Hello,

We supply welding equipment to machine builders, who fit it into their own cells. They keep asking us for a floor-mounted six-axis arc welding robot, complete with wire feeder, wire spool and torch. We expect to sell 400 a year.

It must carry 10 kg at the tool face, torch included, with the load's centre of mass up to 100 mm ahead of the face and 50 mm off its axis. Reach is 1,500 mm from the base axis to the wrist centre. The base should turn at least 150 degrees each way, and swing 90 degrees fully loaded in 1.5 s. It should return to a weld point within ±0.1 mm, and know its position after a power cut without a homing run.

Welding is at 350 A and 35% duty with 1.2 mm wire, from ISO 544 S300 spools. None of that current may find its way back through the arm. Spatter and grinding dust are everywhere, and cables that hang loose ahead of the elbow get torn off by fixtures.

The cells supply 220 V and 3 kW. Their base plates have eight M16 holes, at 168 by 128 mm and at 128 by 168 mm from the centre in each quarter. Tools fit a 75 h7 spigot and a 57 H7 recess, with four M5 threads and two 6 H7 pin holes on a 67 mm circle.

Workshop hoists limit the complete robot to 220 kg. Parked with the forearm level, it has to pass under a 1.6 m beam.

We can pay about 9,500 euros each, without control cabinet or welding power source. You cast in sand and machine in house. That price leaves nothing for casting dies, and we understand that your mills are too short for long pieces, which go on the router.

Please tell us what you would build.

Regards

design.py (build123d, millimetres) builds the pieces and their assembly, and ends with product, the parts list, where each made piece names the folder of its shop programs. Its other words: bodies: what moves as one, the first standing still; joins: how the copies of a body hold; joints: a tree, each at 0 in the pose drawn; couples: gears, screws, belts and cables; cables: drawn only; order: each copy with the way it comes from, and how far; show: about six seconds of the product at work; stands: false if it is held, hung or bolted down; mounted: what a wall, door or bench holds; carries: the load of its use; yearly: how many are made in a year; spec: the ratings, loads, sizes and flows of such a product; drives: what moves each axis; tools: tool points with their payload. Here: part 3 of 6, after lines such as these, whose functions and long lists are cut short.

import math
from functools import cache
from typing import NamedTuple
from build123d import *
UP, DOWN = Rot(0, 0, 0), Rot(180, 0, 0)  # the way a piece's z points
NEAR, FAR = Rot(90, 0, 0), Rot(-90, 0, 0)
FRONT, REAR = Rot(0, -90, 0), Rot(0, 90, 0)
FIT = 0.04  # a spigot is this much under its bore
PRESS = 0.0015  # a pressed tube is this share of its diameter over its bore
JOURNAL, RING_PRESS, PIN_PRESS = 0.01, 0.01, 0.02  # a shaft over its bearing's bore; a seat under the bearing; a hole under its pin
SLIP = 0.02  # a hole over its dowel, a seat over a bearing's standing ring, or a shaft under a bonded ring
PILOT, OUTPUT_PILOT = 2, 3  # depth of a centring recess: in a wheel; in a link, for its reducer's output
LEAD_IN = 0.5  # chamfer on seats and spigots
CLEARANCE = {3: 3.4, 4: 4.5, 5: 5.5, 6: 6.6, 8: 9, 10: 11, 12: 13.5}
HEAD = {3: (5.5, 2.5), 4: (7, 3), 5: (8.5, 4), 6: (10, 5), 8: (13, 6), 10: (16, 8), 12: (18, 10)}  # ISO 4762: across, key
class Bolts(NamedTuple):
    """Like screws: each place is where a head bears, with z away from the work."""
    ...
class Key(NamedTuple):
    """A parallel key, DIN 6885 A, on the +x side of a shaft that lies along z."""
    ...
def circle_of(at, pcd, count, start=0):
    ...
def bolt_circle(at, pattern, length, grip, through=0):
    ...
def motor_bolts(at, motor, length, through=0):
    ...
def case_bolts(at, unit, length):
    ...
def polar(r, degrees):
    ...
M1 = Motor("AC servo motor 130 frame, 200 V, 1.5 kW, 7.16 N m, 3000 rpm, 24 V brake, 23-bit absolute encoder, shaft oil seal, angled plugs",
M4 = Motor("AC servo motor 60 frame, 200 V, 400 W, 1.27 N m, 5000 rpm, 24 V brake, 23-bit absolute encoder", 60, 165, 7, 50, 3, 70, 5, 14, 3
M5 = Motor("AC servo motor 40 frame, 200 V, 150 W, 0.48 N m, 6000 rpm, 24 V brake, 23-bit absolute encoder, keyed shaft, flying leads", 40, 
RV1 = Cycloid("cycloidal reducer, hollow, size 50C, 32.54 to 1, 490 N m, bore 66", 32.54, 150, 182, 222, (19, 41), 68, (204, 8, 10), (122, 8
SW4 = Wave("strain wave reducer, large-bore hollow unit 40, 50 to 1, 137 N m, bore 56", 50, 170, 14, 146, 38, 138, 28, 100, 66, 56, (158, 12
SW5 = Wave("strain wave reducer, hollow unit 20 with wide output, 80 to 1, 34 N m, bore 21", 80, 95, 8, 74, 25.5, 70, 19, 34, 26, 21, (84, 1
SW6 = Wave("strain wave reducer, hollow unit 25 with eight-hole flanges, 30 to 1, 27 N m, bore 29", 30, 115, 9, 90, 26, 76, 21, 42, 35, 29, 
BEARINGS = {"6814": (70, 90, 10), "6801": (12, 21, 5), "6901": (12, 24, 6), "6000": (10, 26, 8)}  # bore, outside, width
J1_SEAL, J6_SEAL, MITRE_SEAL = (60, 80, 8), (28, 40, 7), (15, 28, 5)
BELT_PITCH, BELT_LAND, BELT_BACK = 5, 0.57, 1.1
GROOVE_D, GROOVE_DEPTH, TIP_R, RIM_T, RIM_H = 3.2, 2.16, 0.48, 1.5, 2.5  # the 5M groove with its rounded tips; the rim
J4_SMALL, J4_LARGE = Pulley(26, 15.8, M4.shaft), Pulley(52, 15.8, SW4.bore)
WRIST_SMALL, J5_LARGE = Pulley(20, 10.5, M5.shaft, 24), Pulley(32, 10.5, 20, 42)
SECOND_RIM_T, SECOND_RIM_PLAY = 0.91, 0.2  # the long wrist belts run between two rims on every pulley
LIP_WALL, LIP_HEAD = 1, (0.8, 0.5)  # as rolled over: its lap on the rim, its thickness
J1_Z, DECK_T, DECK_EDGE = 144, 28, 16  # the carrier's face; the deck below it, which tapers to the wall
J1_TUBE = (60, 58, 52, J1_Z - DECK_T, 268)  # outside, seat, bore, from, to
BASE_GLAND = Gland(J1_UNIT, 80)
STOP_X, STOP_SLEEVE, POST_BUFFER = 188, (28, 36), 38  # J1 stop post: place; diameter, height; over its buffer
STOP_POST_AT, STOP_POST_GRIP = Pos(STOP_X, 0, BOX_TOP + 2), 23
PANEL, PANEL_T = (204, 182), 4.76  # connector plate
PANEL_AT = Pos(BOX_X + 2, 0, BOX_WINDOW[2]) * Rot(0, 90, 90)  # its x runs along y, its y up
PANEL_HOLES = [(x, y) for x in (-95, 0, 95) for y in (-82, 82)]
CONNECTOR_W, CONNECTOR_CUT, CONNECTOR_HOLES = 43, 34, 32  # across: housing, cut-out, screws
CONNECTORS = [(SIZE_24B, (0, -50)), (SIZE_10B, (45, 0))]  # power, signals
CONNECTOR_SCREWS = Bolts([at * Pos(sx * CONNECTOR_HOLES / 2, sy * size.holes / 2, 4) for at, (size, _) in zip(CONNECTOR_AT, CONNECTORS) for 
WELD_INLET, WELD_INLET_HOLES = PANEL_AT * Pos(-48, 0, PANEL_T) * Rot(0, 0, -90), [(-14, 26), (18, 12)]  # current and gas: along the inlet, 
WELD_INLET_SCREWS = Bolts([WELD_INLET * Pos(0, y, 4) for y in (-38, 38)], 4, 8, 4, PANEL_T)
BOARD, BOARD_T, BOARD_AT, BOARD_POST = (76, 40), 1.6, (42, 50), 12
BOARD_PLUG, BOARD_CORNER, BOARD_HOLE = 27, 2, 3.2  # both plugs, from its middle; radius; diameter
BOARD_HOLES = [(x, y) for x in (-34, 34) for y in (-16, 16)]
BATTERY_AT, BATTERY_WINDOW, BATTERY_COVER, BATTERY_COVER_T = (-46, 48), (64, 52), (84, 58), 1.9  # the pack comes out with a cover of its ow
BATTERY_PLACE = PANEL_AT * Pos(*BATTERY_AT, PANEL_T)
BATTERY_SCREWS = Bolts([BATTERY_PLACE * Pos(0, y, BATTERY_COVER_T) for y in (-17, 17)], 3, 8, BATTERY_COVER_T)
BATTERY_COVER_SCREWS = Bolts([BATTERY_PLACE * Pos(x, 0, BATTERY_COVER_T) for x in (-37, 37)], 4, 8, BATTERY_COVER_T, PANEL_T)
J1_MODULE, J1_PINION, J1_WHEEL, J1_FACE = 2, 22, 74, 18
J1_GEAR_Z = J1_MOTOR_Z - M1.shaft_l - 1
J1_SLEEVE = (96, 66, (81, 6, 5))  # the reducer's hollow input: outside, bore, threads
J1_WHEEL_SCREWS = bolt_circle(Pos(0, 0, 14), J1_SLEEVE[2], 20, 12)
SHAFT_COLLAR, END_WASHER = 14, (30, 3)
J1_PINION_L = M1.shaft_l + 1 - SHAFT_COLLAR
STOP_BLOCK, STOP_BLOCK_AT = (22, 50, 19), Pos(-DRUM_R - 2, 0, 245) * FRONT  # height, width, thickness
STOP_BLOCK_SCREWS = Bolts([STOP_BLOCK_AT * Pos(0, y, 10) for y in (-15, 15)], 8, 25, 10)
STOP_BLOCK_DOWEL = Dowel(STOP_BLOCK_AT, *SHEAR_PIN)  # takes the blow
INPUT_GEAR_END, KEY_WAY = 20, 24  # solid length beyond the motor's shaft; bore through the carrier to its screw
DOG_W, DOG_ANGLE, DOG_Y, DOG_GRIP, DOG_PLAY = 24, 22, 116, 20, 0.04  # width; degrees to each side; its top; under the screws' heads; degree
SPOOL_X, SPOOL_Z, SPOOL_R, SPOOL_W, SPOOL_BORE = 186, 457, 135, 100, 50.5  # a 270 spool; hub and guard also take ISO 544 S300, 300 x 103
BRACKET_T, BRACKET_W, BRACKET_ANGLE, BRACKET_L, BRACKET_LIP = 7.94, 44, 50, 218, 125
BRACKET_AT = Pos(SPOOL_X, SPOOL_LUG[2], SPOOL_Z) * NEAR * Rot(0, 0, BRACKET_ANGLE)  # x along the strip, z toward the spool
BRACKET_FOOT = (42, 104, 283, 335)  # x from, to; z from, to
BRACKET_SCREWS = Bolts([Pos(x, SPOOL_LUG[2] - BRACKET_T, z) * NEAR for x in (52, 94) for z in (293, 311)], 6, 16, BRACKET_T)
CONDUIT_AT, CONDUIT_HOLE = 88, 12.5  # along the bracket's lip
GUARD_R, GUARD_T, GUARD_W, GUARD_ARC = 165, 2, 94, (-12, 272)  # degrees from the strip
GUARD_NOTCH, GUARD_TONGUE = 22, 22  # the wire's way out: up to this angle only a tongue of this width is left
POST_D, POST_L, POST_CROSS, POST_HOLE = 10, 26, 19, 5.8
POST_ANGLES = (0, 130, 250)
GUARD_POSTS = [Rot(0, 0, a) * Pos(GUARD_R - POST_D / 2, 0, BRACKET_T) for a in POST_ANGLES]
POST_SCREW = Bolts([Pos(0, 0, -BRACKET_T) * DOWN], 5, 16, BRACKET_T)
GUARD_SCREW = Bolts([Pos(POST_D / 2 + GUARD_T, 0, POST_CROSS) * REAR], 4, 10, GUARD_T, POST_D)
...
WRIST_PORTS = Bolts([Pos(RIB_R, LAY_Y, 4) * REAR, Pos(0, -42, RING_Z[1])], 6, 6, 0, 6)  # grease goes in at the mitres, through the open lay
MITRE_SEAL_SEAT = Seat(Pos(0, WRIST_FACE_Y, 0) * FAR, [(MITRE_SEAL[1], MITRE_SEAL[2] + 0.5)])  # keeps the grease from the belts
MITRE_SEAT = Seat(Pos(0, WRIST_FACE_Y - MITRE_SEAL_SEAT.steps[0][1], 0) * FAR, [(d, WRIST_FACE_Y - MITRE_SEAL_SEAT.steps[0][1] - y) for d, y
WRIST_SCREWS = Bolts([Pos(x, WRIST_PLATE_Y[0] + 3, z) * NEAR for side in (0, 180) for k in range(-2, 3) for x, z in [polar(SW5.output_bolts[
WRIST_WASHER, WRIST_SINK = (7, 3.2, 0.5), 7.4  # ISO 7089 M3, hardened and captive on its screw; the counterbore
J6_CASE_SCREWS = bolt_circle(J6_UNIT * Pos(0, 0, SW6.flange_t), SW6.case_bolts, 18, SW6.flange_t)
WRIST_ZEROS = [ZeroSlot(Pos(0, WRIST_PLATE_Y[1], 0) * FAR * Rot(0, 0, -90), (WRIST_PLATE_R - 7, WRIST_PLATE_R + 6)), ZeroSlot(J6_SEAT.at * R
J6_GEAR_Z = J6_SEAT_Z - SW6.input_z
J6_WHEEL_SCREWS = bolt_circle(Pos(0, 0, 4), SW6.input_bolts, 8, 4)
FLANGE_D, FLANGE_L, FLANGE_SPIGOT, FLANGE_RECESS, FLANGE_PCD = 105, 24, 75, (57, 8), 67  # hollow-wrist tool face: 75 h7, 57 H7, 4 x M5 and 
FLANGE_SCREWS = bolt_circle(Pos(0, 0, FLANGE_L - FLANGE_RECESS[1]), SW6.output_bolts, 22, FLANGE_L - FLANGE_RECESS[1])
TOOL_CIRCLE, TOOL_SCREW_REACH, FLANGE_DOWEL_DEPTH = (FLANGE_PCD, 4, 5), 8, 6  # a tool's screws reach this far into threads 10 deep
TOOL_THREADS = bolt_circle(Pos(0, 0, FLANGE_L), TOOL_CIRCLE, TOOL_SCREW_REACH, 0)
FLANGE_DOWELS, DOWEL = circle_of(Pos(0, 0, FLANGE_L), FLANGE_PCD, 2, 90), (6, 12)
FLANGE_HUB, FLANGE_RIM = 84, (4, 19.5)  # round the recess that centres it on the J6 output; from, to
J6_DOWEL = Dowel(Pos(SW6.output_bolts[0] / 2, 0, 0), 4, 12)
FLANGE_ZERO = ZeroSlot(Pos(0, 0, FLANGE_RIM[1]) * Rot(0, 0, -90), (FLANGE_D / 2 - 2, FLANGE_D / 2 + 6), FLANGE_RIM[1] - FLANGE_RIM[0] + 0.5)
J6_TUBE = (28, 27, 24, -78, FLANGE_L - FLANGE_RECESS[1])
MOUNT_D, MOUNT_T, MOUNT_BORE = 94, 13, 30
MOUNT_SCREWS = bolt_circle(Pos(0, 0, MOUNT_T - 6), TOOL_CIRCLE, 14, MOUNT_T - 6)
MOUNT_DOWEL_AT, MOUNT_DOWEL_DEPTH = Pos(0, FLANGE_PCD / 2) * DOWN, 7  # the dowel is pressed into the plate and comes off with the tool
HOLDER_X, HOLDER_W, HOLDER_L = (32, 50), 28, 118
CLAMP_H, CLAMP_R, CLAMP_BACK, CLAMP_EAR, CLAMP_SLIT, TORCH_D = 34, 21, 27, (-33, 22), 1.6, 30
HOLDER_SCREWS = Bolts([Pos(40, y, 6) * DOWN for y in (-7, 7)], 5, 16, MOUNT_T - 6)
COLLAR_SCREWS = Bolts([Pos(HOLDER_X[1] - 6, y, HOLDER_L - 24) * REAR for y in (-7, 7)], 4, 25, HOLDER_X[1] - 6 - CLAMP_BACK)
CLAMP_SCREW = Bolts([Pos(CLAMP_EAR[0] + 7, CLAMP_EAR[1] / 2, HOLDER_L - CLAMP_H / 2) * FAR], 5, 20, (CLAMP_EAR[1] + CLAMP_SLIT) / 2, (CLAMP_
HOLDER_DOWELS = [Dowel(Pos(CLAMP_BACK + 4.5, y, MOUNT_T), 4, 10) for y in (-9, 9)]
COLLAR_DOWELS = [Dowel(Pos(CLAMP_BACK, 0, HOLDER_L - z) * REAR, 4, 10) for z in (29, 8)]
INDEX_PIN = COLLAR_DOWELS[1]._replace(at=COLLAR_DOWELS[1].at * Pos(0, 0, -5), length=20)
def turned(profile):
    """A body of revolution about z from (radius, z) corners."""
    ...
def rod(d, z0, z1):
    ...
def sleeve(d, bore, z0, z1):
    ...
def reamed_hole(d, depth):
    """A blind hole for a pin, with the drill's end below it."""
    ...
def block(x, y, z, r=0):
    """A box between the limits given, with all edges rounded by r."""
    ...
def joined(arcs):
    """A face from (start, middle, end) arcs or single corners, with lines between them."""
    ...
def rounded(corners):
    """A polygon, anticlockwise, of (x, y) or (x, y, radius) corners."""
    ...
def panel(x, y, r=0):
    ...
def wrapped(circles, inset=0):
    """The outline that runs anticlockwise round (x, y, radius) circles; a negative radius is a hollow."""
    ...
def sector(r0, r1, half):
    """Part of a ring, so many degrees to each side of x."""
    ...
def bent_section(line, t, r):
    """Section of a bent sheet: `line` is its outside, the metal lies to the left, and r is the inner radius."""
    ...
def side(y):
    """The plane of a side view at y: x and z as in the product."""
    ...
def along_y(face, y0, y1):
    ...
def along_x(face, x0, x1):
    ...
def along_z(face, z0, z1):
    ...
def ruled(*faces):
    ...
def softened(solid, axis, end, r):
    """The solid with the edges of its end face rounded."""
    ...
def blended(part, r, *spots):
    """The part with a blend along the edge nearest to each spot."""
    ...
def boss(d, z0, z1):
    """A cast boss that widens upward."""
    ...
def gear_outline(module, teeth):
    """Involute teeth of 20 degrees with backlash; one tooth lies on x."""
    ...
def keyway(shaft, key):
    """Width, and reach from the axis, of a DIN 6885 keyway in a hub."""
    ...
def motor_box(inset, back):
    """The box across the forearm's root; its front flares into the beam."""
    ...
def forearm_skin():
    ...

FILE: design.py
@cache
def forearm_room():
    """Open to the cover."""
    wall = FOREARM_WALL
    with BuildPart() as room:
        add(softened(along_y(wrapped(BEAM_OUTLINE, wall), BEAM_Y[0] + wall, BEAM_Y[1] + 25), Axis.Y, 0, 3))
        add(motor_box(wall, BEAM_Y[0] + 16) & block((MOTOR_BOX[0] - 22, 500), (-100, 200), (MOTOR_BOX[2] + wall + 2, 200)))
        front, near, bottom = STRUT
        add(block((front + wall + 2, ROOT_X[0] + 14), (near + wall, BEAM_Y[0] + 11), (bottom + 17, MOTOR_BOX[2] + 12), 5))
        drum = rod(2 * (J4_R - wall - 1), ROOT_X[0] + wall + 1, ROOT_X[1] - ROOT_FLANGE - ROOT_LEDGE[1])
        add([REAR * drum.fillet(4, drum.edges().filter_by(GeomType.CIRCLE)), ROOT_AT * rod(ROOT_LEDGE[0], -ROOT_FLANGE - ROOT_LEDGE[1] - 5, 5)])
        sill = MOTOR_BOX[2] + 13
        add(along_x(rounded([(-32, sill, 8), (54, sill, 8), (54, 52, 8), (28, 72, 8), (-32, 72, 8)]), ROOT_X[0] - 20, ROOT_X[0] + 14))
        add([at * rod(KEY_SPOT + 7, -KEY_WALL, 12) for at in SUNK_KEY_HOLES], mode=Mode.SUBTRACT)
        add(REAR * rod(ROOT_BORE, ROOT_X[0] - 1, ROOT_X[0] + 14))
        add(FAR * rod(2 * BEAM_OUTLINE[0][2] - 4, BEAM_Y[0], J5_BOSS_Y), mode=Mode.SUBTRACT)
        web = panel((WRIST_MOTOR_X[0] - 34, ROOT_X[0]), (30, MOTOR_BOX[3] + 2)) - panel((WRIST_MOTOR_X[0] - 24, WRIST_MOTOR_X[1] + 24), (WRIST_MOTOR_Z - 31, WRIST_MOTOR_Z + 23), 4)
        add(along_y(web.face(), *WEB_Y), mode=Mode.SUBTRACT)
        add([place * rod(13, WEB_Y[0] + 1 - place.position.Y, -WRIST_PLATE_T) for place in WRIST_PLATE_SCREWS.places], mode=Mode.SUBTRACT)
        add([place * rod(13, -28, 30) for place in FOREARM_COVER_SCREWS.places], mode=Mode.SUBTRACT)
        add(along_y(panel((STRUT[0] + 3, WRIST_CLIP.position.X + 9), (SOCKET_Z - 24, SOCKET_Z - 7), 4), near + 2, STRUT_PAD_Y), mode=Mode.SUBTRACT)  # rib for the clip and the sockets' bracket
    return room.part


def make_forearm():
    with BuildPart() as forearm:
        add(forearm_skin())
        add(forearm_room(), mode=Mode.SUBTRACT)
        add([seat.cutter() for seat in (J5_SEAT, ROOT_SEAT, *FOREARM_ZEROS)], mode=Mode.SUBTRACT)
        add([at * rod(KEY_HOLE, -KEY_WALL - 2, 1) for at in KEY_HOLES] + [ROOT_FLANGE_DOWEL.slip_hole()], mode=Mode.SUBTRACT)
        add([hole for bolts in (J5_CASE_SCREWS, WRIST_PLATE_SCREWS, FOREARM_COVER_SCREWS, ROOT_FLANGE_SCREWS, WRIST_CLIP_SCREW, SOCKET_BRACKET_SCREWS) for hole in bolts.threads()], mode=Mode.SUBTRACT)
    return forearm.part


def forearm_cover_skin():
    return softened(ruled(side(BEAM_Y[1]) * wrapped(BEAM_OUTLINE), side(COVER_Y) * wrapped(BEAM_OUTLINE, 1)), Axis.Y, -1, 10)


def forearm_cover_room():
    with BuildPart() as room:
        add(softened(ruled(side(BEAM_Y[1] - 0.5) * wrapped(BEAM_OUTLINE, COVER_WALL), side(COVER_Y - COVER_WALL) * wrapped(BEAM_OUTLINE, COVER_WALL + 1)), Axis.Y, -1, 6))
        add([place * boss(16, -15, FOREARM_COVER_H - 5) for place in FOREARM_COVER_SCREWS.places], mode=Mode.SUBTRACT)
    return room.part


def make_forearm_cover():
    with BuildPart() as cover:
        add(forearm_cover_skin())
        add(forearm_cover_room(), mode=Mode.SUBTRACT)
        add(FOREARM_COVER_SCREWS.counterbores(FOREARM_COVER_H), mode=Mode.SUBTRACT)
        add(FOREARM_COVER_SCREWS.clearances(), mode=Mode.SUBTRACT)
    return cover.part


# ---------------------------------------------------------------- wrist
@cache
def wrist_skin():
    with BuildPart() as skin:
        add(softened(rod(2 * RING_R, *RING_Z), Axis.Z, -1, 3))
        plate = rounded([(-WRIST_PLATE_R + 8, RING_Z[1] - 22, 6), (WRIST_PLATE_R - 8, RING_Z[1] - 22, 6), (WRIST_PLATE_R, WRIST_PLATE_R, WRIST_PLATE_R - 4), (-WRIST_PLATE_R, WRIST_PLATE_R, WRIST_PLATE_R - 4)])
        add(softened(along_y(plate, *WRIST_PLATE_Y), Axis.Y, 0, 3))
        add(along_y(panel((-WRIST_PLATE_R + 10, WRIST_PLATE_R - 10), (RING_Z[1] - 18, RING_Z[1] + 10), 4), LAY_Y - 4, WRIST_PLATE_Y[0] + 4))
        add(FAR * rod(WRIST_BOSS, WRIST_PLATE_Y[1] - 1, WRIST_FACE_Y + OUTPUT_PILOT))
        rib = rounded([(-RIB_R, WRIST_PLATE_Y[0] + 5), (-RIB_R, LAY_Y - RIB_R, RIB_R - 0.5), (RIB_R, LAY_Y - RIB_R, RIB_R - 0.5), (RIB_R, WRIST_PLATE_Y[0] + 5)])
        add(along_z(rib, RING_Z[1] - 2, RIB_TOP) & along_x(rounded([(0, -100), (70, -100), (70, RIB_TOP - 4), (LAY_Y - RIB_R - 1, RIB_TOP - 4, 16), (LAY_Y - RIB_R - 1, -60)]), -30, 30))
        add(rod(2 * SEAL_BOSS[0], RING_Z[1] - 1, SEAL_BOSS[1]))
        add(blended(skin.part, 3, *[(x, WRIST_PLATE_Y[0], 0) for x in (-RIB_R, RIB_R)]), mode=Mode.REPLACE)
    return skin.part


def wrist_room():
    """Round the J6 wheel."""
    room = rod(2 * (RING_R - ALU_WALL), J6_SEAT_Z + 19, RING_Z[0] + J6_SEAT.steps[2][1])
    return room.fillet(3, room.edges().filter_by(GeomType.CIRCLE))

def make_wrist_housing():
    with BuildPart() as wrist:
        add(wrist_skin())
        add(wrist_room(), mode=Mode.SUBTRACT)
        for seat in (J6_SEAT, J6_SEAL_SEAT, WRIST_PILOT, MITRE_SEAL_SEAT, MITRE_SEAT, LAY_SEAT, *WRIST_ZEROS):
            add(seat.cutter(), mode=Mode.SUBTRACT)
        add([place * rod(WRIST_SINK, -WRIST_WASHER[2], 7) for place in WRIST_SCREWS.places], mode=Mode.SUBTRACT)
        add(WRIST_SCREWS.clearances() + J6_CASE_SCREWS.threads() + LAY_LOCK.threads() + WRIST_PORTS.threads() + [WRIST_DOWEL.slip_hole()], mode=Mode.SUBTRACT)
    return wrist.part


# ---------------------------------------------------------------- turned pieces: (radius, z) of outside and bore, z rising
def tube_section(tube, shoulder, flared=False):
    """A cable tube whose shorter end is a press fit as far as the shoulder; its first mouth may be flared."""
    d, seat, bore, z0, z1 = tube
    end = round(seat * (1 + PRESS), 2)
    lower, upper = (end, d) if shoulder - z0 < z1 - shoulder else (d, end)
    mouth = [(bore / 2 + 1.2, z0), (bore / 2 + 0.4, z0 + 1.2), (bore / 2, z0 + 4)] if flared else [(bore / 2, z0)]
    return eased(stepped((lower, z0, shoulder), (upper, shoulder, z1))), mouth + [(bore / 2, z1)]


def ring_section(d, bore, length, edge=LEAD_IN):
    return [(d / 2 - edge, 0), (d / 2, edge), (d / 2, length - edge), (d / 2 - edge, length)], [(bore / 2, 0), (bore / 2, length)] * bool(bore)


def stepped(*steps):
    """Corners from (diameter, from, to) steps."""
    return [(d / 2, z) for d, z0, z1 in steps for z in (z0, z1)]


def eased(corners):
    """The same with a lead-in at each end."""
    (r0, z0), (r1, z1) = corners[0], corners[-1]
    return [(r0 - LEAD_IN, z0), (r0, z0 + LEAD_IN), *corners[1:-1], (r1, z1 - LEAD_IN), (r1 - LEAD_IN, z1)]


def lip_height(pulley):
    """As turned, with the metal for its head."""
    lap, t = LIP_HEAD
    return SECOND_RIM_T + t * (1 + lap * (pulley.lip + lap) / (LIP_WALL * (pulley.lip - LIP_WALL)))


def pulley_section(pulley, hub=(), bore=None):
    """The blank is as wide as the rim; grooves and crown are milled into it."""
    z = hub[2] if hub else 0
    top = z + RIM_T + pulley.face
    outside, inside = stepped(*[hub] * bool(hub), (2 * (pulley.outer_r + RIM_H), z, top)), bore or stepped((pulley.bore, 0, top))
    if pulley.lip:
        end = top + lip_height(pulley)
        return outside + stepped((pulley.lip, top, end)), inside + stepped((pulley.lip - 2 * LIP_WALL, top, end))
    return outside, inside


J6_SHAFT_BEARING = J5_SEAT_Y - SW5.input_z - BEARINGS["6801"][2] - LAY_Y
J6_SHAFT_PULLEY = J6_BELT_Y - WRIST_SMALL.face / 2 - RIM_T - LAY_Y
J6_SHAFT_L = J6_SHAFT_PULLEY + RIM_T + WRIST_SMALL.face
J6_SHAFT_SLIDE = stepped((12 - SLIP, J6_SHAFT_BEARING, J6_SHAFT_PULLEY - LEAD_IN)) + [((12 - SLIP) / 2 - LEAD_IN, J6_SHAFT_PULLEY)]  # slides into the pulley bearing as the wrist goes on
J6_SHAFT_TRACK = (MITRE_BACK + BEARINGS["6901"][2], WRIST_FACE_Y - LAY_Y + 2)  # where the seal runs
PULLEY_KEY = Key(STUB_D, M5.key, 10, (J6_SHAFT_PULLEY + J6_SHAFT_L) / 2)  # as wide as the keys of the 40 frame motors, so that one pulley fits all three shafts
LAY_PINION = (-J6_GEAR_Z - J6_FACE - 0.5, -J6_GEAR_Z + 0.5)
LAY_PULLER = Bolts([Pos(0, 0, LAY_PINION[1])], 5, 8, 0)  # a thread to draw the shaft out by
LAY_SPACER_L = LAY_BEARINGS[1] - LAY_BEARINGS[0] - BEARINGS["6000"][2]
SECTIONS = {
    "j1_tube": tube_section(J1_TUBE, J1_Z - BASE_GLAND.depth),
    "j4_tube": tube_section(J4_TUBE, ROOT_X[1] + 1),
    "j6_tube": tube_section(J6_TUBE, 0, flared=True),
    "j1_wheel": (stepped((J1_MODULE * (J1_WHEEL + 2), 0, J1_FACE)), stepped((J1_SLEEVE[0], 0, PILOT), (J1_SLEEVE[1], PILOT, 14), (112, 14, J1_FACE))),
    "j1_pinion": (stepped((J1_MODULE * (J1_PINION + 2), 0, J1_FACE + 1), (36, J1_FACE + 1, J1_PINION_L)), stepped((M1.shaft, 0, J1_PINION_L))),
    "end_washer": ring_section(END_WASHER[0], CLEARANCE[6], END_WASHER[1]),
    "stop_sleeve": (ring_section(STOP_SLEEVE[0], 0, STOP_SLEEVE[1])[0], stepped((12.5, 0, STOP_POST_GRIP), (19, STOP_POST_GRIP, STOP_SLEEVE[1]))),
    "guard_post": ring_section(POST_D, 0, POST_L),
    "j4_sleeve": (eased(stepped((SW4.input + 6, -PILOT, J4_SLEEVE_FLANGE), (J4_SLEEVE_D, J4_SLEEVE_FLANGE, J4_SLEEVE_L - J4_PILOT - 10), (BEARINGS["6814"][0] + JOURNAL, J4_SLEEVE_L - J4_PILOT - 10, J4_SLEEVE_L))), stepped((SW4.input, -PILOT, 0), (SW4.bore, 0, J4_SLEEVE_L))),
    "j4_large_pulley": pulley_section(J4_LARGE, (76, 0, J4_PULLEY_HUB), stepped((BEARINGS["6814"][0] + 3 * FIT, 0, J4_PILOT), (J4_LARGE.bore, J4_PILOT, J4_PULLEY_L))),
    "j4_small_pulley": pulley_section(J4_SMALL),
    "j5_pulley": pulley_section(J5_LARGE, (SW5.input + 6, -PILOT, 0), stepped((SW5.input, -PILOT, 0), (J5_LARGE.bore, 0, 8), (35, 8, RIM_T + J5_LARGE.face))),
    "wrist_pulley": pulley_section(WRIST_SMALL),
    "j6_shaft": (eased(stepped((STUB_D - FIT / 2, MITRE_NOSE, MITRE_BACK), (12 + JOURNAL, MITRE_BACK, J6_SHAFT_TRACK[0]), (MITRE_SEAL[0], *J6_SHAFT_TRACK), (14, J6_SHAFT_TRACK[1] + 2, J6_SHAFT_BEARING)) + J6_SHAFT_SLIDE + stepped((STUB_D - FIT / 2, J6_SHAFT_PULLEY, J6_SHAFT_L))), []),
    "lay_shaft": (eased(stepped((STUB_D - FIT / 2, MITRE_NOSE, MITRE_BACK), (10 + JOURNAL, MITRE_BACK, LAY_BEARINGS[1] + 8), (14, LAY_BEARINGS[1] + 8, LAY_PINION[0]), (J6_MODULE * (J6_PINION + 2), *LAY_PINION))), []),
    "lay_spacer": ring_section(14, 10.2, LAY_SPACER_L, 0.3),
    "lay_sleeve": ring_section(*LAY_SLEEVE, LAY_SPACER_L, 0.3),
    "j6_wheel": (stepped((SW6.input + 5, -PILOT, 0), (J6_MODULE * (J6_WHEEL + 2), 0, J6_FACE)), stepped((SW6.input, -PILOT, 0), (SW6.bore + 0.5, 0, 4), (44, 4, J6_FACE))),
    "tool_flange": (
        eased(stepped((FLANGE_HUB, -OUTPUT_PILOT, FLANGE_RIM[0])) + [(FLANGE_D / 2 - 1, FLANGE_RIM[0]), (FLANGE_D / 2, FLANGE_RIM[0] + 1), (FLANGE_D / 2, 14), (45, FLANGE_RIM[1])] + stepped((FLANGE_SPIGOT - FIT / 2, FLANGE_RIM[1], FLANGE_L))),
        [(SW6.output / 2 + LEAD_IN, -OUTPUT_PILOT)] + stepped((SW6.output, LEAD_IN - OUTPUT_PILOT, 0), (J6_TUBE[1], 0, J6_TUBE[4]), (FLANGE_RECESS[0], J6_TUBE[4], FLANGE_L)),
    ),
    "torch_plate": (eased(stepped((FLANGE_RECESS[0] - FIT, -3, 0), (MOUNT_D, 0, MOUNT_T))), stepped((MOUNT_BORE, -3, MOUNT_T))),
    "root_flange": (
        eased(stepped((ROOT_HUB[0], -ROOT_FLANGE - ROOT_HUB[1], -ROOT_FLANGE)) + eased(stepped((ROOT_FLANGE_D - ROOT_FLANGE_PLAY, -ROOT_FLANGE, 0))) + stepped((ROOT_RING, 0, OUTPUT_PILOT))),
        stepped((J4_TUBE[2], -ROOT_FLANGE - ROOT_HUB[1], J4_TUBE[3] - ROOT_X[1]), (J4_TUBE[1], J4_TUBE[3] - ROOT_X[1], -LEAD_IN)) + [(J4_TUBE[1] / 2 + LEAD_IN, 0)] + stepped((SW4.output, 0, OUTPUT_PILOT - LEAD_IN)) + [(SW4.output / 2 + LEAD_IN, OUTPUT_PILOT)],
    ),
}


def blank(name):
    outside, bore = SECTIONS[name]
    return turned(outside + (bore[::-1] or [(0, outside[-1][1]), (0, outside[0][1])]))


def make_turned(name):
    """Cable tubes, the end washer, sleeves and the spacer: nothing but their section."""
    with BuildPart() as piece:
        add(blank(name))
    return piece.part


def tooth_gaps(module, teeth, z0, z1):
    return along_z(Face(Wire.make_circle(module * (teeth + 6) / 2), [gear_outline(module, teeth).outer_wire()]), z0, z1)


def keyway_cut(shaft, key, z0, z1):
    width, reach = keyway(shaft, key)
    return block((0, reach), (-width / 2, width / 2), (z0, z1))


def make_j1_wheel():
    with BuildPart() as wheel:
        add(blank("j1_wheel"))
        add([tooth_gaps(J1_MODULE, J1_WHEEL, -1, J1_FACE + 1)] + J1_WHEEL_SCREWS.clearances(), mode=Mode.SUBTRACT)
    return wheel.part


def make_j1_pinion():
    with BuildPart() as pinion:
        add(blank("j1_pinion"))
        add([tooth_gaps(J1_MODULE, J1_PINION, -1, J1_FACE + 2), keyway_cut(M1.shaft, M1.key, -1, J1_PINION_L + 1)], mode=Mode.SUBTRACT)
    return pinion.part


def make_j6_wheel():
    with BuildPart() as wheel:
        add(blank("j6_wheel"))
        add([tooth_gaps(J6_MODULE, J6_WHEEL, -1, J6_FACE + 1)] + J6_WHEEL_SCREWS.clearances(), mode=Mode.SUBTRACT)
    return wheel.part


def make_lay_shaft():
    with BuildPart() as shaft:
        add(blank("lay_shaft"))
        add([tooth_gaps(J6_MODULE, J6_PINION, LAY_PINION[0] - 1, LAY_PINION[1] + 1), MITRE_KEY.body()] + LAY_PULLER.threads(), mode=Mode.SUBTRACT)
    return shaft.part


def make_j6_shaft():
    with BuildPart() as shaft:
        add(blank("j6_shaft"))
        add([MITRE_KEY.body(), PULLEY_KEY.body()], mode=Mode.SUBTRACT)
    return shaft.part


def make_j4_sleeve():
    with BuildPart() as part:
        add(blank("j4_sleeve"))
        add(J4_SLEEVE_SCREWS.clearances() + J4_PULLEY_SCREWS.moved(Pos(0, 0, J4_SLEEVE_L - J4_PILOT)).threads(), mode=Mode.SUBTRACT)
    return part.part


def set_screw_hole(pulley):
    """M4, through one groove onto the key."""
    return Bolts([Pos(pulley.outer_r, 0, RIM_T + pulley.face / 2) * REAR], 4, 0, 0, pulley.outer_r - 2)


def pulley_outline(pulley):
    """Round-bottomed grooves that open over a radius at each tip; one lies on x."""
    r, groove_r = pulley.outer_r, GROOVE_D / 2
    centre, arcs = Vector(r - GROOVE_DEPTH + groove_r, 0), []
    half = math.degrees(math.acos(((r - TIP_R) ** 2 + centre.X**2 - (groove_r + TIP_R) ** 2) / (2 * (r - TIP_R) * centre.X)))
    tip = Vector(polar(r - TIP_R, half))
    flank, crown = tip + (centre - tip).normalized() * TIP_R, Vector(polar(r, half))
    corner = (flank, tip + (flank + crown - tip * 2).normalized() * TIP_R, crown)
    flipped = tuple(Vector(p.X, -p.Y) for p in corner[::-1])
    pitch = 360 / pulley.teeth
    for k in range(pulley.teeth):
        for arc in (flipped, (flipped[2], Vector(r - GROOVE_DEPTH, 0), flank), corner, (crown, Vector(polar(r, pitch / 2)), Vector(polar(r, pitch - half)))):
            arcs.append(tuple(p.rotate(Axis.Z, k * pitch) for p in arc))
    return joined(arcs)


def toothed(name, pulley, holes, rolled=False):
    _, top = max(SECTIONS[name][0])
    with BuildPart() as part:
        add(blank(name))
        with BuildSketch(Plane.XY.offset(top)):
            Circle(pulley.outer_r + RIM_H + 1)
            add(pulley_outline(pulley), mode=Mode.SUBTRACT)
        extrude(amount=-pulley.face, mode=Mode.SUBTRACT)
        add(holes, mode=Mode.SUBTRACT)
        if rolled:
            over_rim = Plane.XY.offset(top + SECOND_RIM_T)
            split(bisect_by=over_rim, keep=Keep.BOTTOM)
            with BuildSketch(over_rim):
                Circle(pulley.lip / 2 + LIP_HEAD[0])
                Circle(pulley.lip / 2 - LIP_WALL, mode=Mode.SUBTRACT)
            extrude(amount=LIP_HEAD[1])
    return part.part


def make_j4_large_pulley():
    return toothed("j4_large_pulley", J4_LARGE, J4_PULLEY_SCREWS.clearances())


def make_j4_small_pulley():
    return toothed("j4_small_pulley", J4_SMALL, set_screw_hole(J4_SMALL).threads() + [keyway_cut(M4.shaft, M4.key, -1, 30)])


def make_j5_pulley(rolled=True):
    return toothed("j5_pulley", J5_LARGE, J5_PULLEY_SCREWS.clearances(), rolled)


def make_wrist_pulley(rolled=True):
    return toothed("wrist_pulley", WRIST_SMALL, set_screw_hole(WRIST_SMALL).threads() + [keyway_cut(M5.shaft, M5.key, -1, 30)], rolled)


def make_guard_post():
    with BuildPart() as post:
        add(blank("guard_post"))
        add(POST_SCREW.threads() + GUARD_SCREW.threads(), mode=Mode.SUBTRACT)
    return post.part


def make_tool_flange():
    with BuildPart() as flange:
        add(blank("tool_flange"))
        add(FLANGE_SCREWS.clearances() + TOOL_THREADS.threads() + [place * reamed_hole(DOWEL[0], FLANGE_DOWEL_DEPTH) for place in FLANGE_DOWELS], mode=Mode.SUBTRACT)
        add([J6_DOWEL.slip_hole(FLANGE_SCREWS.grip), FLANGE_ZERO.cutter()], mode=Mode.SUBTRACT)
    return flange.part


def make_root_flange():
    here = ROOT_AT.inverse()
    with BuildPart() as flange:
        add(blank("root_flange"))
        add(ROOT_SCREWS.moved(here).clearances() + ROOT_FLANGE_SCREWS.moved(here).clearances(), mode=Mode.SUBTRACT)
        add([ROOT_DOWEL.moved(here).slot(ROOT_FLANGE), ROOT_FLANGE_DOWEL.moved(here).tight_hole()], mode=Mode.SUBTRACT)
    return flange.part


def make_torch_plate():
    with BuildPart() as plate:
        add(blank("torch_plate"))
        add(MOUNT_SCREWS.counterbores(7) + HOLDER_SCREWS.counterbores(7), mode=Mode.SUBTRACT)
        add(MOUNT_SCREWS.clearances() + HOLDER_SCREWS.clearances() + [MOUNT_DOWEL_AT * reamed_hole(DOWEL[0] - PIN_PRESS, MOUNT_DOWEL_DEPTH)], mode=Mode.SUBTRACT)
        add([dowel.tight_hole() for dowel in HOLDER_DOWELS], mode=Mode.SUBTRACT)
    return plate.part


# ---------------------------------------------------------------- milled pieces
def holder_outline():
    (x0, x1), top = HOLDER_X, HOLDER_L - CLAMP_H
    return rounded([(x0, MOUNT_T + 16, 10), (CLAMP_BACK, MOUNT_T + 8), (CLAMP_BACK, MOUNT_T), (x1, MOUNT_T), (x1, HOLDER_L - 16), (x1 - 16, HOLDER_L), (CLAMP_BACK, HOLDER_L), (CLAMP_BACK, top), (x0, top - 8, 10)])


def make_torch_holder():
    with BuildPart() as holder:
        add(along_y(holder_outline(), -HOLDER_W / 2, HOLDER_W / 2))
        add(COLLAR_SCREWS.counterbores(7), mode=Mode.SUBTRACT)
        add(COLLAR_SCREWS.clearances() + HOLDER_SCREWS.threads() + [dowel.slip_hole() for dowel in HOLDER_DOWELS + COLLAR_DOWELS], mode=Mode.SUBTRACT)
    return holder.part


def collar_outline():
    ear, w, r = CLAMP_EAR[0], CLAMP_EAR[1] / 2, CLAMP_R
    half = [(CLAMP_BACK, HOLDER_W / 2), (9, r, 12), (-9, r, 12), (-r + 1, w, 7), (ear, w, 2)]
    return rounded(half + [(c[0], -c[1], *c[2:]) for c in half[::-1]])


def make_torch_collar():
    with BuildPart() as collar:
        add(along_z(collar_outline(), HOLDER_L - CLAMP_H, HOLDER_L))
        Hole(TORCH_D / 2, HOLDER_L + 1)
        add(block((CLAMP_EAR[0] - 1, 0), (-CLAMP_SLIT / 2, CLAMP_SLIT / 2), (0, HOLDER_L + 1)), mode=Mode.SUBTRACT)
        add(COLLAR_SCREWS.threads() + CLAMP_SCREW.threads(), mode=Mode.SUBTRACT)
        add([COLLAR_DOWELS[0].tight_hole(), INDEX_PIN.at * rod(INDEX_PIN.d - PIN_PRESS, -INDEX_PIN.length / 2, INDEX_PIN.length / 2)], mode=Mode.SUBTRACT)
        add(CLAMP_SCREW._replace(grip=CLAMP_SCREW.grip - 1).clearances(), mode=Mode.SUBTRACT)
    return collar.part


def stop_block_outline():
    h, w, _ = STOP_BLOCK
    return panel((-h / 2, h / 2), (-w / 2, w / 2), 3)


def make_stop_block():
    screws = STOP_BLOCK_SCREWS.moved(STOP_BLOCK_AT.inverse())
    with BuildPart() as stop:
        extrude(stop_block_outline(), STOP_BLOCK[2], dir=(0, 0, 1))
        add(screws.counterbores(STOP_BLOCK[2]), mode=Mode.SUBTRACT)
        add(screws.clearances() + [STOP_BLOCK_DOWEL._replace(at=UP).slip_hole()], mode=Mode.SUBTRACT)
    return stop.part


def dog_outlines(stop):
    """Its foot, and the part that runs in the groove."""
    return [sector(stop.r - DOG_W / 2, outer, DOG_ANGLE) for outer in (stop.rim, stop.r + DOG_W / 2)]


def dog_screws(stop):
    pcd, count, size = stop.unit.case_bolts
    return Bolts([Pos(*polar(pcd / 2, way * 180 / count), DOG_GRIP) for way in (-1, 1)], size, 0, DOG_GRIP)


def make_stop_dog(stop):
    with BuildPart() as dog:
        for outline, height in zip(dog_outlines(stop), (stop.foot, stop.height)):
            extrude(outline, height, dir=(0, 0, 1))
        add(dog_screws(stop).counterbores(stop.height), mode=Mode.SUBTRACT)
        add(dog_screws(stop).clearances(), mode=Mode.SUBTRACT)
    return dog.part


RAIL_HOLES = [x - RAIL_X for x, y in FEEDER_HOLES if y > 0]


def make_feeder_rail():
    with BuildPart() as rail:
        Box(*RAIL, align=(Align.CENTER, Align.CENTER, Align.MIN))
        with Locations(*[(x, 0, RAIL[2]) for x in RAIL_HOLES]):
            Hole(CLEARANCE[6] / 2)
    return rail.part


# ---------------------------------------------------------------- flat and bent sheet
def spots(bolts, frame=UP):
    """Where screws stand in a sheet that lies in `frame`."""
    return [((p := (frame.inverse() * place).position).X, p.Y) for place in bolts.places]


def pierced(outline, holes=(), windows=()):
    """holes: (diameter, places)."""
    return Face(outline.outer_wire(), [Wire.make_circle(d / 2, Plane((x, y, 0))) for d, places in holes for x, y in places] + [w.outer_wire() for w in windows])


def window(x, y, length, width, r=1):
    return panel((x - length / 2, x + length / 2), (y - width / 2, y + width / 2), r)


def slot(x, y, size):
    return wrapped([(x, y - SLOT_PLAY / 2, CLEARANCE[size] / 2), (x, y + SLOT_PLAY / 2, CLEARANCE[size] / 2)])


def flat_piece(outline, thickness, holes):
    """holes: (diameter, places) of what is drilled, tapped or reamed after cutting."""
    with BuildPart() as plate:
        extrude(outline, thickness, dir=(0, 0, 1))
        for d, places in holes:
            with Locations(*places):
                Hole(d / 2)
    return plate.part


STANDOFFS = [(BOARD_AT[0] + x, BOARD_AT[1] + y) for x, y in BOARD_HOLES]
PANEL_TAPS = [(bolts.size, spots(bolts, PANEL_AT)) for bolts in (CONNECTOR_SCREWS, WELD_INLET_SCREWS, BATTERY_COVER_SCREWS)]
SOLE_TAPS = [(bolts.size, spots(bolts)) for bolts in (VALVE_SCREWS, CATCH_SCREWS)]
SOLE_HOLES = [(CLEARANCE[bolts.size], spots(bolts)) for bolts in (FEEDER_SCREWS, DRIVE_SCREWS)]


def connector_plate_flat():
    holes = [(CLEARANCE[5], PANEL_HOLES)] + [(d, [tuple((PANEL_AT.inverse() * WELD_INLET * Pos(0, y)).position)[:2]]) for y, d in WELD_INLET_HOLES]
    return pierced(window(0, 0, *PANEL, 6), holes, [window(*place, size.cut, CONNECTOR_CUT) for size, place in CONNECTORS] + [window(*BATTERY_AT, *BATTERY_WINDOW, 3)])


def make_connector_plate():
    return flat_piece(connector_plate_flat(), PANEL_T, PANEL_TAPS + [(CLINCH_HOLE, STANDOFFS)])


def battery_cover_flat():
    return pierced(window(0, 0, *BATTERY_COVER, 4), [(CLEARANCE[bolts.size], spots(bolts, BATTERY_PLACE)) for bolts in (BATTERY_SCREWS, BATTERY_COVER_SCREWS)])


def make_battery_cover():
    return flat_piece(battery_cover_flat(), BATTERY_COVER_T, [])


def hub_cover_flat(k):
    holes = [(CLEARANCE[4], spots(HUB_COVER_SCREWS[k], HUBS[k] * FAR)), (HUB_GROMMET.hole, [(0, 0)])]
    return pierced(Face(Wire.make_circle(HUB_ROOM[k] / 2 + HUB_COVER_LAP)), holes)


def make_hub_cover(k):
    return flat_piece(hub_cover_flat(k), HUB_COVER_T, [])


def screw_ring_flat(unit):
    pcd, _, size = unit.carrier_bolts
    holes = [(CLEARANCE[size], spots(bolt_circle(UP, unit.carrier_bolts, 0, 0))), (pcd - SCREW_RING[0], [(0, 0)])]
    return pierced(Face(Wire.make_circle((pcd + SCREW_RING[0]) / 2)), holes)


def make_screw_ring(unit):
    return flat_piece(screw_ring_flat(unit), SCREW_RING[1], [])


def pulley_rim_flat(pulley):
    return pierced(Face(Wire.make_circle(pulley.outer_r + RIM_H)), [(pulley.lip + SECOND_RIM_PLAY, [(0, 0)])])


def make_pulley_rim(pulley):
    return flat_piece(pulley_rim_flat(pulley), SECOND_RIM_T, [])


def j4_plate_flat():
    return pierced(window(0, 0, *J4_PLATE, 12), [(M4.pilot + 0.3, [(0, 0)])], [slot(x, y, 5) for x, y in J4_PLATE_SLOTS])


def make_j4_plate():
    return flat_piece(j4_plate_flat(), J4_PLATE_T, [(M4.screw, spots(J4_MOTOR_SCREWS))])


def wrist_plate_flat():
    outline = rounded([(-40, -24, 5), (24, -24, 5), (48, -10, 5), (48, 10, 5), (24, 24, 5), (-40, 24, 5)])
    return pierced(outline, [(M5.pilot + 0.3, [(0, 0)])], [slot(x, y, 4) for x, y in WRIST_PLATE_SLOTS])


def make_wrist_plate():
    return flat_piece(wrist_plate_flat(), WRIST_PLATE_T, [(M5.screw, spots(WRIST_MOTOR_SCREWS))])


def coupling_size(poles):
    """Across its body: two rows at a pitch of 3."""
    return COUPLING_W, 1.5 * poles + 1

def make_socket_bracket():
    t = SOCKET_BRACKET_T
    with BuildPart() as bracket:
        add(along_x(bent_section(SOCKET_BRACKET_LINE, t, t), *SOCKET_BRACKET_X))
        add([at * along_z(window(0, 0, *[w + SOCKET_PLAY for w in coupling_size(poles)], 0.3), -t - 1, 1) for at, poles in COUPLINGS], mode=Mode.SUBTRACT)
        add(SOCKET_BRACKET_SCREWS.clearances(), mode=Mode.SUBTRACT)
    return bracket.part


def sole_flat():
    return pierced(panel(SOLE_X, (-SOLE_Y, SOLE_Y), 6), SOLE_HOLES, [window(*FEEDER_PORT, 15)])


def make_feeder_sole():
    return flat_piece(sole_flat(), SOLE_T, SOLE_TAPS)


TRAY_HOLES = SOLE_HOLES + [(CLEARANCE[size], places) for size, places in SOLE_TAPS]
TRAY_Y, TRAY_TOP = FEEDER_Y - FEEDER_T, FEEDER_TOP - FEEDER_T
TRAY_BEVEL = FEEDER_BEVEL - FEEDER_T * (2 - math.sqrt(2))
TRAY_PORTS = [(OUTLET_GROMMET.hole, OUTLET_Z), (CONDUIT_HOLE, WIRE_Z)]  # front and rear wall: diameter, height
BACK_LINE = [(FEEDER_Y, FEEDER_Z), (FEEDER_Y, FEEDER_TOP - FEEDER_BEVEL), (FEEDER_Y - FEEDER_BEVEL, FEEDER_TOP), (HINGE_Y + 1, FEEDER_TOP)]
DOOR_LINE = [(HINGE_Y - 1, FEEDER_TOP), (FEEDER_BEVEL - FEEDER_Y, FEEDER_TOP), (-FEEDER_Y, FEEDER_TOP - FEEDER_BEVEL), (-FEEDER_Y, FEEDER_Z)]


def make_feeder_tray():
    (x0, x1), r = FEEDER_X, FEEDER_BEND
    gable = rounded([(-TRAY_Y, 0), (TRAY_Y, 0), (TRAY_Y, TRAY_TOP - TRAY_BEVEL, r), (TRAY_Y - TRAY_BEVEL, TRAY_TOP, r), (TRAY_BEVEL - TRAY_Y, TRAY_TOP, r), (-TRAY_Y, TRAY_TOP - TRAY_BEVEL, r)])
    with BuildPart() as tray:
        add(along_y(bent_section([(x0, FEEDER_TOP), (x0, FEEDER_Z), (x1, FEEDER_Z), (x1, FEEDER_TOP)], FEEDER_T, r), -FEEDER_Y, FEEDER_Y))
        add(along_x(gable, x0 - 1, x1 + 1), mode=Mode.INTERSECT)
        add([Pos(x, y) * rod(d, FEEDER_Z - 1, FEEDER_Z + 3) for d, places in TRAY_HOLES for x, y in places], mode=Mode.SUBTRACT)
        add(along_z(window(*FEEDER_PORT, 15), FEEDER_Z - 1, FEEDER_Z + 3), mode=Mode.SUBTRACT)
        add([Pos(x, 0, z) * REAR * rod(d, -3, 3) for x, (d, z) in zip(FEEDER_X, TRAY_PORTS)], mode=Mode.SUBTRACT)
    return tray.part


def clinch_holes(bolts):
    return [place * rod(CLINCH_HOLE, -bolts.grip - 3, 0) for place in bolts.places]


def make_feeder_back():
    with BuildPart() as back:
        add(along_x(bent_section(BACK_LINE, FEEDER_T, FEEDER_BEND), *FEEDER_X))
        add(clinch_holes(HINGE_SCREWS[0]), mode=Mode.SUBTRACT)
    return back.part


def make_feeder_door():
    with BuildPart() as door:
        add(along_x(bent_section(DOOR_LINE, FEEDER_T, FEEDER_BEND), *FEEDER_X))
        add(clinch_holes(HINGE_SCREWS[1]) + [along_y(window(LATCH_X, LATCH_Z, *LATCH_CUT), -FEEDER_Y - 1, -FEEDER_Y + 3)], mode=Mode.SUBTRACT)
    return door.part


def bracket_outline(reach):
    """Foot, strip to the conduit's lip, and two spokes for the guard; x runs along the strip to `reach`."""
    x0, x1, z0, z1 = BRACKET_FOOT
    with BuildSketch() as outline:
        add(Rot(0, 0, -BRACKET_ANGLE) * Pos(-SPOOL_X, -SPOOL_Z) * panel((x0, x1), (z0, z1), 6))
        add(panel((-GUARD_R - 18, reach), (-BRACKET_W / 2, BRACKET_W / 2)))
        Circle(45)
        for a in POST_ANGLES[1:]:
            add(Rot(0, 0, a) * wrapped([(0, 0, 14), (GUARD_R - POST_D / 2, 0, 9)]))
    holes = [(CLEARANCE[6], spots(BRACKET_SCREWS, BRACKET_AT)), (POST_HOLE, [tuple(post.position)[:2] for post in GUARD_POSTS]), (CLEARANCE[10], [(0, 0)])]
    return pierced(outline.face(), holes)


CONDUIT_PLACE = Pos(BRACKET_L, 0, CONDUIT_AT) * REAR


def make_spool_bracket():
    root = BRACKET_L - LIP_BEND - 20
    with BuildPart() as bracket:
        extrude(bracket_outline(root), BRACKET_T, dir=(0, 0, 1))
        add(along_y(bent_section([(root, 0), (BRACKET_L, 0), (BRACKET_L, BRACKET_LIP)], BRACKET_T, LIP_BEND), -BRACKET_W / 2, BRACKET_W / 2))
        add(CONDUIT_PLACE * rod(CONDUIT_HOLE, -BRACKET_T - 1, 1), mode=Mode.SUBTRACT)
    return bracket.part


def make_spool_guard():
    with BuildPart() as guard:
        for first, width in ((GUARD_ARC[0], GUARD_TONGUE), (GUARD_NOTCH, GUARD_W)):
            section = Plane.XZ * panel((GUARD_R, GUARD_R + GUARD_T), (GUARD_Z, GUARD_Z + width))
            revolve(Rot(0, 0, first) * section, Axis.Z, GUARD_ARC[1] - first)
        add([hole for post in GUARD_POSTS for hole in GUARD_SCREW.moved(post).clearances()], mode=Mode.SUBTRACT)
    return guard.part


def make_battery_board():
    return flat_piece(window(0, 0, *BOARD, BOARD_CORNER), BOARD_T, [(BOARD_HOLE, BOARD_HOLES)])


# ---------------------------------------------------------------- bought: motors and reducers
def motor_section(m):
    """The square body, notched at its corners for the screws."""
    a, n = m.frame / 2, polar(m.pcd / 2, 45)[0] - HEAD[m.screw][0] / 2 - 1.2
    quarter = [(a, n, 1.5), (n, n, 2.5), (n, a, 1.5)]
    return rounded([(*tuple(Vector(x, y).rotate(Axis.Z, 90 * k))[:2], r) for k in range(4) for x, y, r in quarter])


def plug_seat(m, k):
    return Pos(m.frame / 2, 0, -m.plugs_at[k]) * REAR


def plug_mouth(at, m, k):
    """Where a lead leaves a motor's plug; z points out along the lead."""
    return at * plug_seat(m, k) * (Pos(0, -m.angled, m.plug_l - 0.45 * m.plug) * NEAR if m.angled else Pos(0, 0, m.plug_l))


def make_motor_case(m):
    with BuildPart() as case:
        with BuildSketch():
            Rectangle(m.frame, m.frame)
            Circle(m.pcd / 2 + 1.25 * m.screw, mode=Mode.INTERSECT)
        extrude(amount=-m.flange)
        add(along_z(motor_section(m), -0.88 * m.length, -m.flange))
        add(turned([(0, 0), *eased(stepped((m.pilot - FIT, -1, m.pilot_h)))[1:], (0, m.pilot_h)]))
        for k in (0, 1):  # keyed sockets with their plugs
            add(plug_seat(m, k) * block((-m.plug / 2, m.plug / 2), (-m.plug / 2, m.plug / 2), (0, 0.4 * m.plug_l)))
            heel = m.angled + 0.4 * m.plug if m.angled else m.plug_l
            add(plug_mouth(UP, m, k) * turned([(0, -heel), *stepped((0.9 * m.plug, -heel, -0.2 * m.plug_l), (0.7 * m.plug, -0.2 * m.plug_l, 0)), (0, 0)]))
        add([rod(0.74 * m.frame, -m.length, -m.flange - 4), rod(m.shaft + 0.1, -m.length, m.pilot_h + 1)], mode=Mode.SUBTRACT)
        add(motor_bolts(UP, m, 0)._replace(places=circle_of(Pos(0, 0, -m.flange) * DOWN, m.pcd, 4, 45)).clearances(), mode=Mode.SUBTRACT)
    return case.part


def make_motor_stator(m):
    return sleeve(0.74 * m.frame, 0.46 * m.frame, -0.58 * m.length, -m.flange - 8)


def make_motor_brake(m):
    return sleeve(0.74 * m.frame, m.shaft + 0.1, -0.74 * m.length, -0.62 * m.length)


def make_motor_encoder(m):
    with BuildPart() as encoder:
        add(softened(along_z(motor_section(m), -m.length, -0.88 * m.length), Axis.Z, 0, 1))
        add(sleeve(0.7 * m.frame, 0.4 * m.frame, 3 - m.length, 0), mode=Mode.SUBTRACT)
        add(rod(0.6 * m.frame, -0.9 * m.length, -0.9 * m.length + 1.6))  # its board
    return encoder.part


def end_thread(m):
    return Bolts([Pos(0, 0, m.shaft_l)], 6, 13, 0)


def make_motor_rotor(m):
    with BuildPart() as rotor:
        add(rod(m.shaft - FIT / 2, -0.86 * m.length, m.shaft_l))
        add([rod(0.44 * m.frame, -0.58 * m.length, -m.flange - 8), rod(0.6 * m.frame, -0.765 * m.length, -0.745 * m.length)])  # magnets, brake disc
        add(m.shaft_key.body())
        if m.shaft_l > 40:
            add(rod(m.shaft + 6, m.pilot_h + 0.2, SHAFT_COLLAR))
            add(tapped(end_thread(m)), mode=Mode.SUBTRACT)
    return rotor.part


def tapped(bolts):
    """The threads of a bought part."""
    return [place * rod(bolts.size, -bolts.grip - bolts.thread_depth, 0.5 - bolts.grip) for place in bolts.places]


CASE_BACK = 4  # the wall that carries the input's bearing


def make_cycloid_case(unit):
    low, high = unit.flange_z
    with BuildPart() as case:
        outside = eased(stepped((unit.body - 2, 6, low), (unit.flange, low, high), (unit.body - FIT, high, unit.length)))
        add(turned(outside + stepped((unit.carrier + 0.1, 6, unit.length - CASE_BACK), (unit.bore + 0.1, unit.length - CASE_BACK, unit.length))[::-1]))
        add(case_bolts(UP, unit, 0).clearances(), mode=Mode.SUBTRACT)
    return case.part


def make_cycloid_carrier(unit, screws, bore, dowels=()):
    with BuildPart() as carrier:
        top = unit.length - CASE_BACK - 0.1
        add(turned(eased(stepped((unit.carrier - FIT, 0, top))) + stepped((bore, 0, 12), (unit.bore + 0.1, 12, top))[::-1]))
        add(tapped(screws) + [dowel.tight_hole() for dowel in dowels], mode=Mode.SUBTRACT)
    return carrier.part


def make_j1_input():
    d, bore, _ = J1_SLEEVE
    with BuildPart() as hollow:
        add(turned(stepped((RV1.bore, J1_Z - J1_GEAR_Z + 13, -20), (d - FIT, -20, 2)) + stepped((bore, J1_Z - J1_GEAR_Z + 13, 2))[::-1]))
        add(tapped(J1_WHEEL_SCREWS), mode=Mode.SUBTRACT)
    return hollow.part


def make_input_gear(unit, m):
    end = m.shaft_l + INPUT_GEAR_END
    with BuildPart() as gear:
        add(turned(eased(stepped((unit.bore, SHAFT_COLLAR + 1, end))) + stepped((m.shaft, SHAFT_COLLAR + 1, m.shaft_l), (CLEARANCE[6], m.shaft_l, end))[::-1]))
        add(keyway_cut(m.shaft, m.key, 0, m.shaft_l), mode=Mode.SUBTRACT)
    return gear.part


def make_wave_housing(unit):
    top = unit.output_z - OUTPUT_PILOT - 1
    outside = eased(stepped((unit.body - FIT, -unit.depth, 0), (unit.flange, 0, unit.flange_t), (unit.body, unit.flange_t, top)))
    with BuildPart() as housing:
        add(turned(outside + stepped((unit.shaft + 0.1, -unit.depth, 2), (unit.output + 0.1, 2, top))[::-1]))
        add(bolt_circle(Pos(0, 0, unit.flange_t), unit.case_bolts, 0, unit.flange_t).clearances(), mode=Mode.SUBTRACT)
    return housing.part


def make_wave_output(unit, screws, dowel):
    with BuildPart() as output:
        add(turned(eased(stepped((unit.output - FIT, 2.1, unit.output_z))) + stepped((unit.shaft + 0.9, 2.1, unit.output_z))[::-1]))
        add(tapped(screws) + [dowel.tight_hole()], mode=Mode.SUBTRACT)
    return output.part


def make_wave_input(unit, screws, seat=0):
    """Its input end lies on z = 0 and looks up; `seat` is the depth of a bearing seat in that end."""
    low = unit.input_z - unit.output_z + 1
    bore = stepped((unit.bore - 2, low, -seat), (unit.bore - RING_PRESS, -seat, 0)) if seat else stepped((unit.bore, low, 0))
    with BuildPart() as shaft:
        add(turned(stepped((unit.shaft, low, -5.9), (unit.input - FIT, -5.9, 0)) + bore[::-1]))
        add([place * rod(screws.size, -screws.grip - 5.5, 0) for place in screws.places], mode=Mode.SUBTRACT)
    return shaft.part


def make_bearing_ring(name, outer):
    bore, d, width = BEARINGS[name]
    race = bore + 0.32 * (d - bore)
    return sleeve(d, race + 0.1, 0, width) if outer else sleeve(race, bore, 0, width)


def make_shaft_seal(size):
    bore, d, w = size
    return turned([(bore / 2 + 1, 0), (d / 2, 0), (d / 2, w), (d / 2 - 1.5, w), (d / 2 - 1.5, 2), (bore / 2 + 2.5, 2), (bore / 2 + 2.5, w - 1), (bore / 2 + 1, w - 1), (bore / 2, w - 2.5), (bore / 2, w - 3.5), (bore / 2 + 1, 2)])


MITRE_SET = Bolts([Pos(MITRE_HUB / 2, 0, MITRE_SCREW_Z) * REAR], 3, 0, 0, MITRE_HUB / 2 - 3)


def make_mitre_gear():
    """Module 1; the pitch cone's apex lies at the origin."""
    r, inner = MITRE_TEETH / 2, 0.72
    at = lambda h, w, f=1: Vector(r + h * math.sqrt(0.5), w, r - h * math.sqrt(0.5)) * f
    flank = [(-1.6, 0.88), (-0.5, 0.8), (0, 0.68), (0.5, 0.48), (0.95, 0.2)]  # height over the pitch cone, half thickness
    tooth = Solid.make_loft([Wire.make_polygon([at(h, w, f) for h, w in flank] + [at(h, -w, f) for h, w in flank[::-1]]) for f in (0.995, inner + 0.005)], ruled=True)
    toe, heel = at(-1.3, 0, inner), at(-1.3, 0)
    with BuildPart() as gear:
        add(turned([(STUB_D / 2, MITRE_NOSE), (toe.X - 1, MITRE_NOSE), (toe.X, toe.Z), (heel.X, heel.Z), (MITRE_HUB / 2, heel.Z + heel.X - MITRE_HUB / 2), (MITRE_HUB / 2, MITRE_BACK), (STUB_D / 2, MITRE_BACK)]))
        add([Rot(0, 0, 360 * k / MITRE_TEETH) * tooth for k in range(MITRE_TEETH)])
        add(tapped(MITRE_SET) + [keyway_cut(STUB_D, MITRE_KEY.width, 0, MITRE_BACK + 1)], mode=Mode.SUBTRACT)
    return gear.part


class Belt:
    """A toothed belt in place. `at` lies on the large pulley's axis in the belt's middle, with a groove on x."""

    def __init__(self, at, large, motor, small, size):
        self.teeth, self.width = size
        self.small, self.r1, self.r2 = small, large.pitch_r, small.pitch_r
        x, y, _ = (at.inverse() * motor).position
        self.centres, turn = math.hypot(x, y), math.atan2(y, x)
        self.place = at * Rot(0, 0, math.degrees(turn))
        self.slope = math.asin((self.r1 - self.r2) / self.centres)
        self.run = self.centres * math.cos(self.slope)
        self.first = (math.pi / 2 - self.slope + turn) * self.r1 % BELT_PITCH

    def point(self, s, h):
        """s along the pitch line, clockwise from the top of the large pulley, and h outside it."""
        a, wrap = self.slope, self.r2 * (math.pi - 2 * self.slope)
        s %= self.teeth * BELT_PITCH
        if s < self.run:
            return (self.r1 + h) * math.sin(a) + s * math.cos(a), (self.r1 + h) * math.cos(a) - s * math.sin(a)
        if (s := s - self.run) < wrap:
            x, y = polar(self.r2 + h, math.degrees(math.pi / 2 - a - s / self.r2))
            return self.centres + x, y
        if (s := s - wrap) < self.run:
            return self.centres + (self.r2 + h) * math.sin(a) - s * math.cos(a), -(self.r2 + h) * math.cos(a) - s * math.sin(a)
        return polar(self.r1 + h, math.degrees(a - math.pi / 2 - (s - self.run) / self.r1))

    @property
    def small_pulley(self):
        """Its grooves meet the belt's teeth, and its rim is on the other side than the large pulley's."""
        groove = math.pi / 2 - self.slope - (self.first - self.run) % BELT_PITCH / self.r2
        return self.place * Pos(self.centres, 0, self.small.face / 2 + RIM_T) * Rot(0, 0, math.degrees(groove)) * DOWN
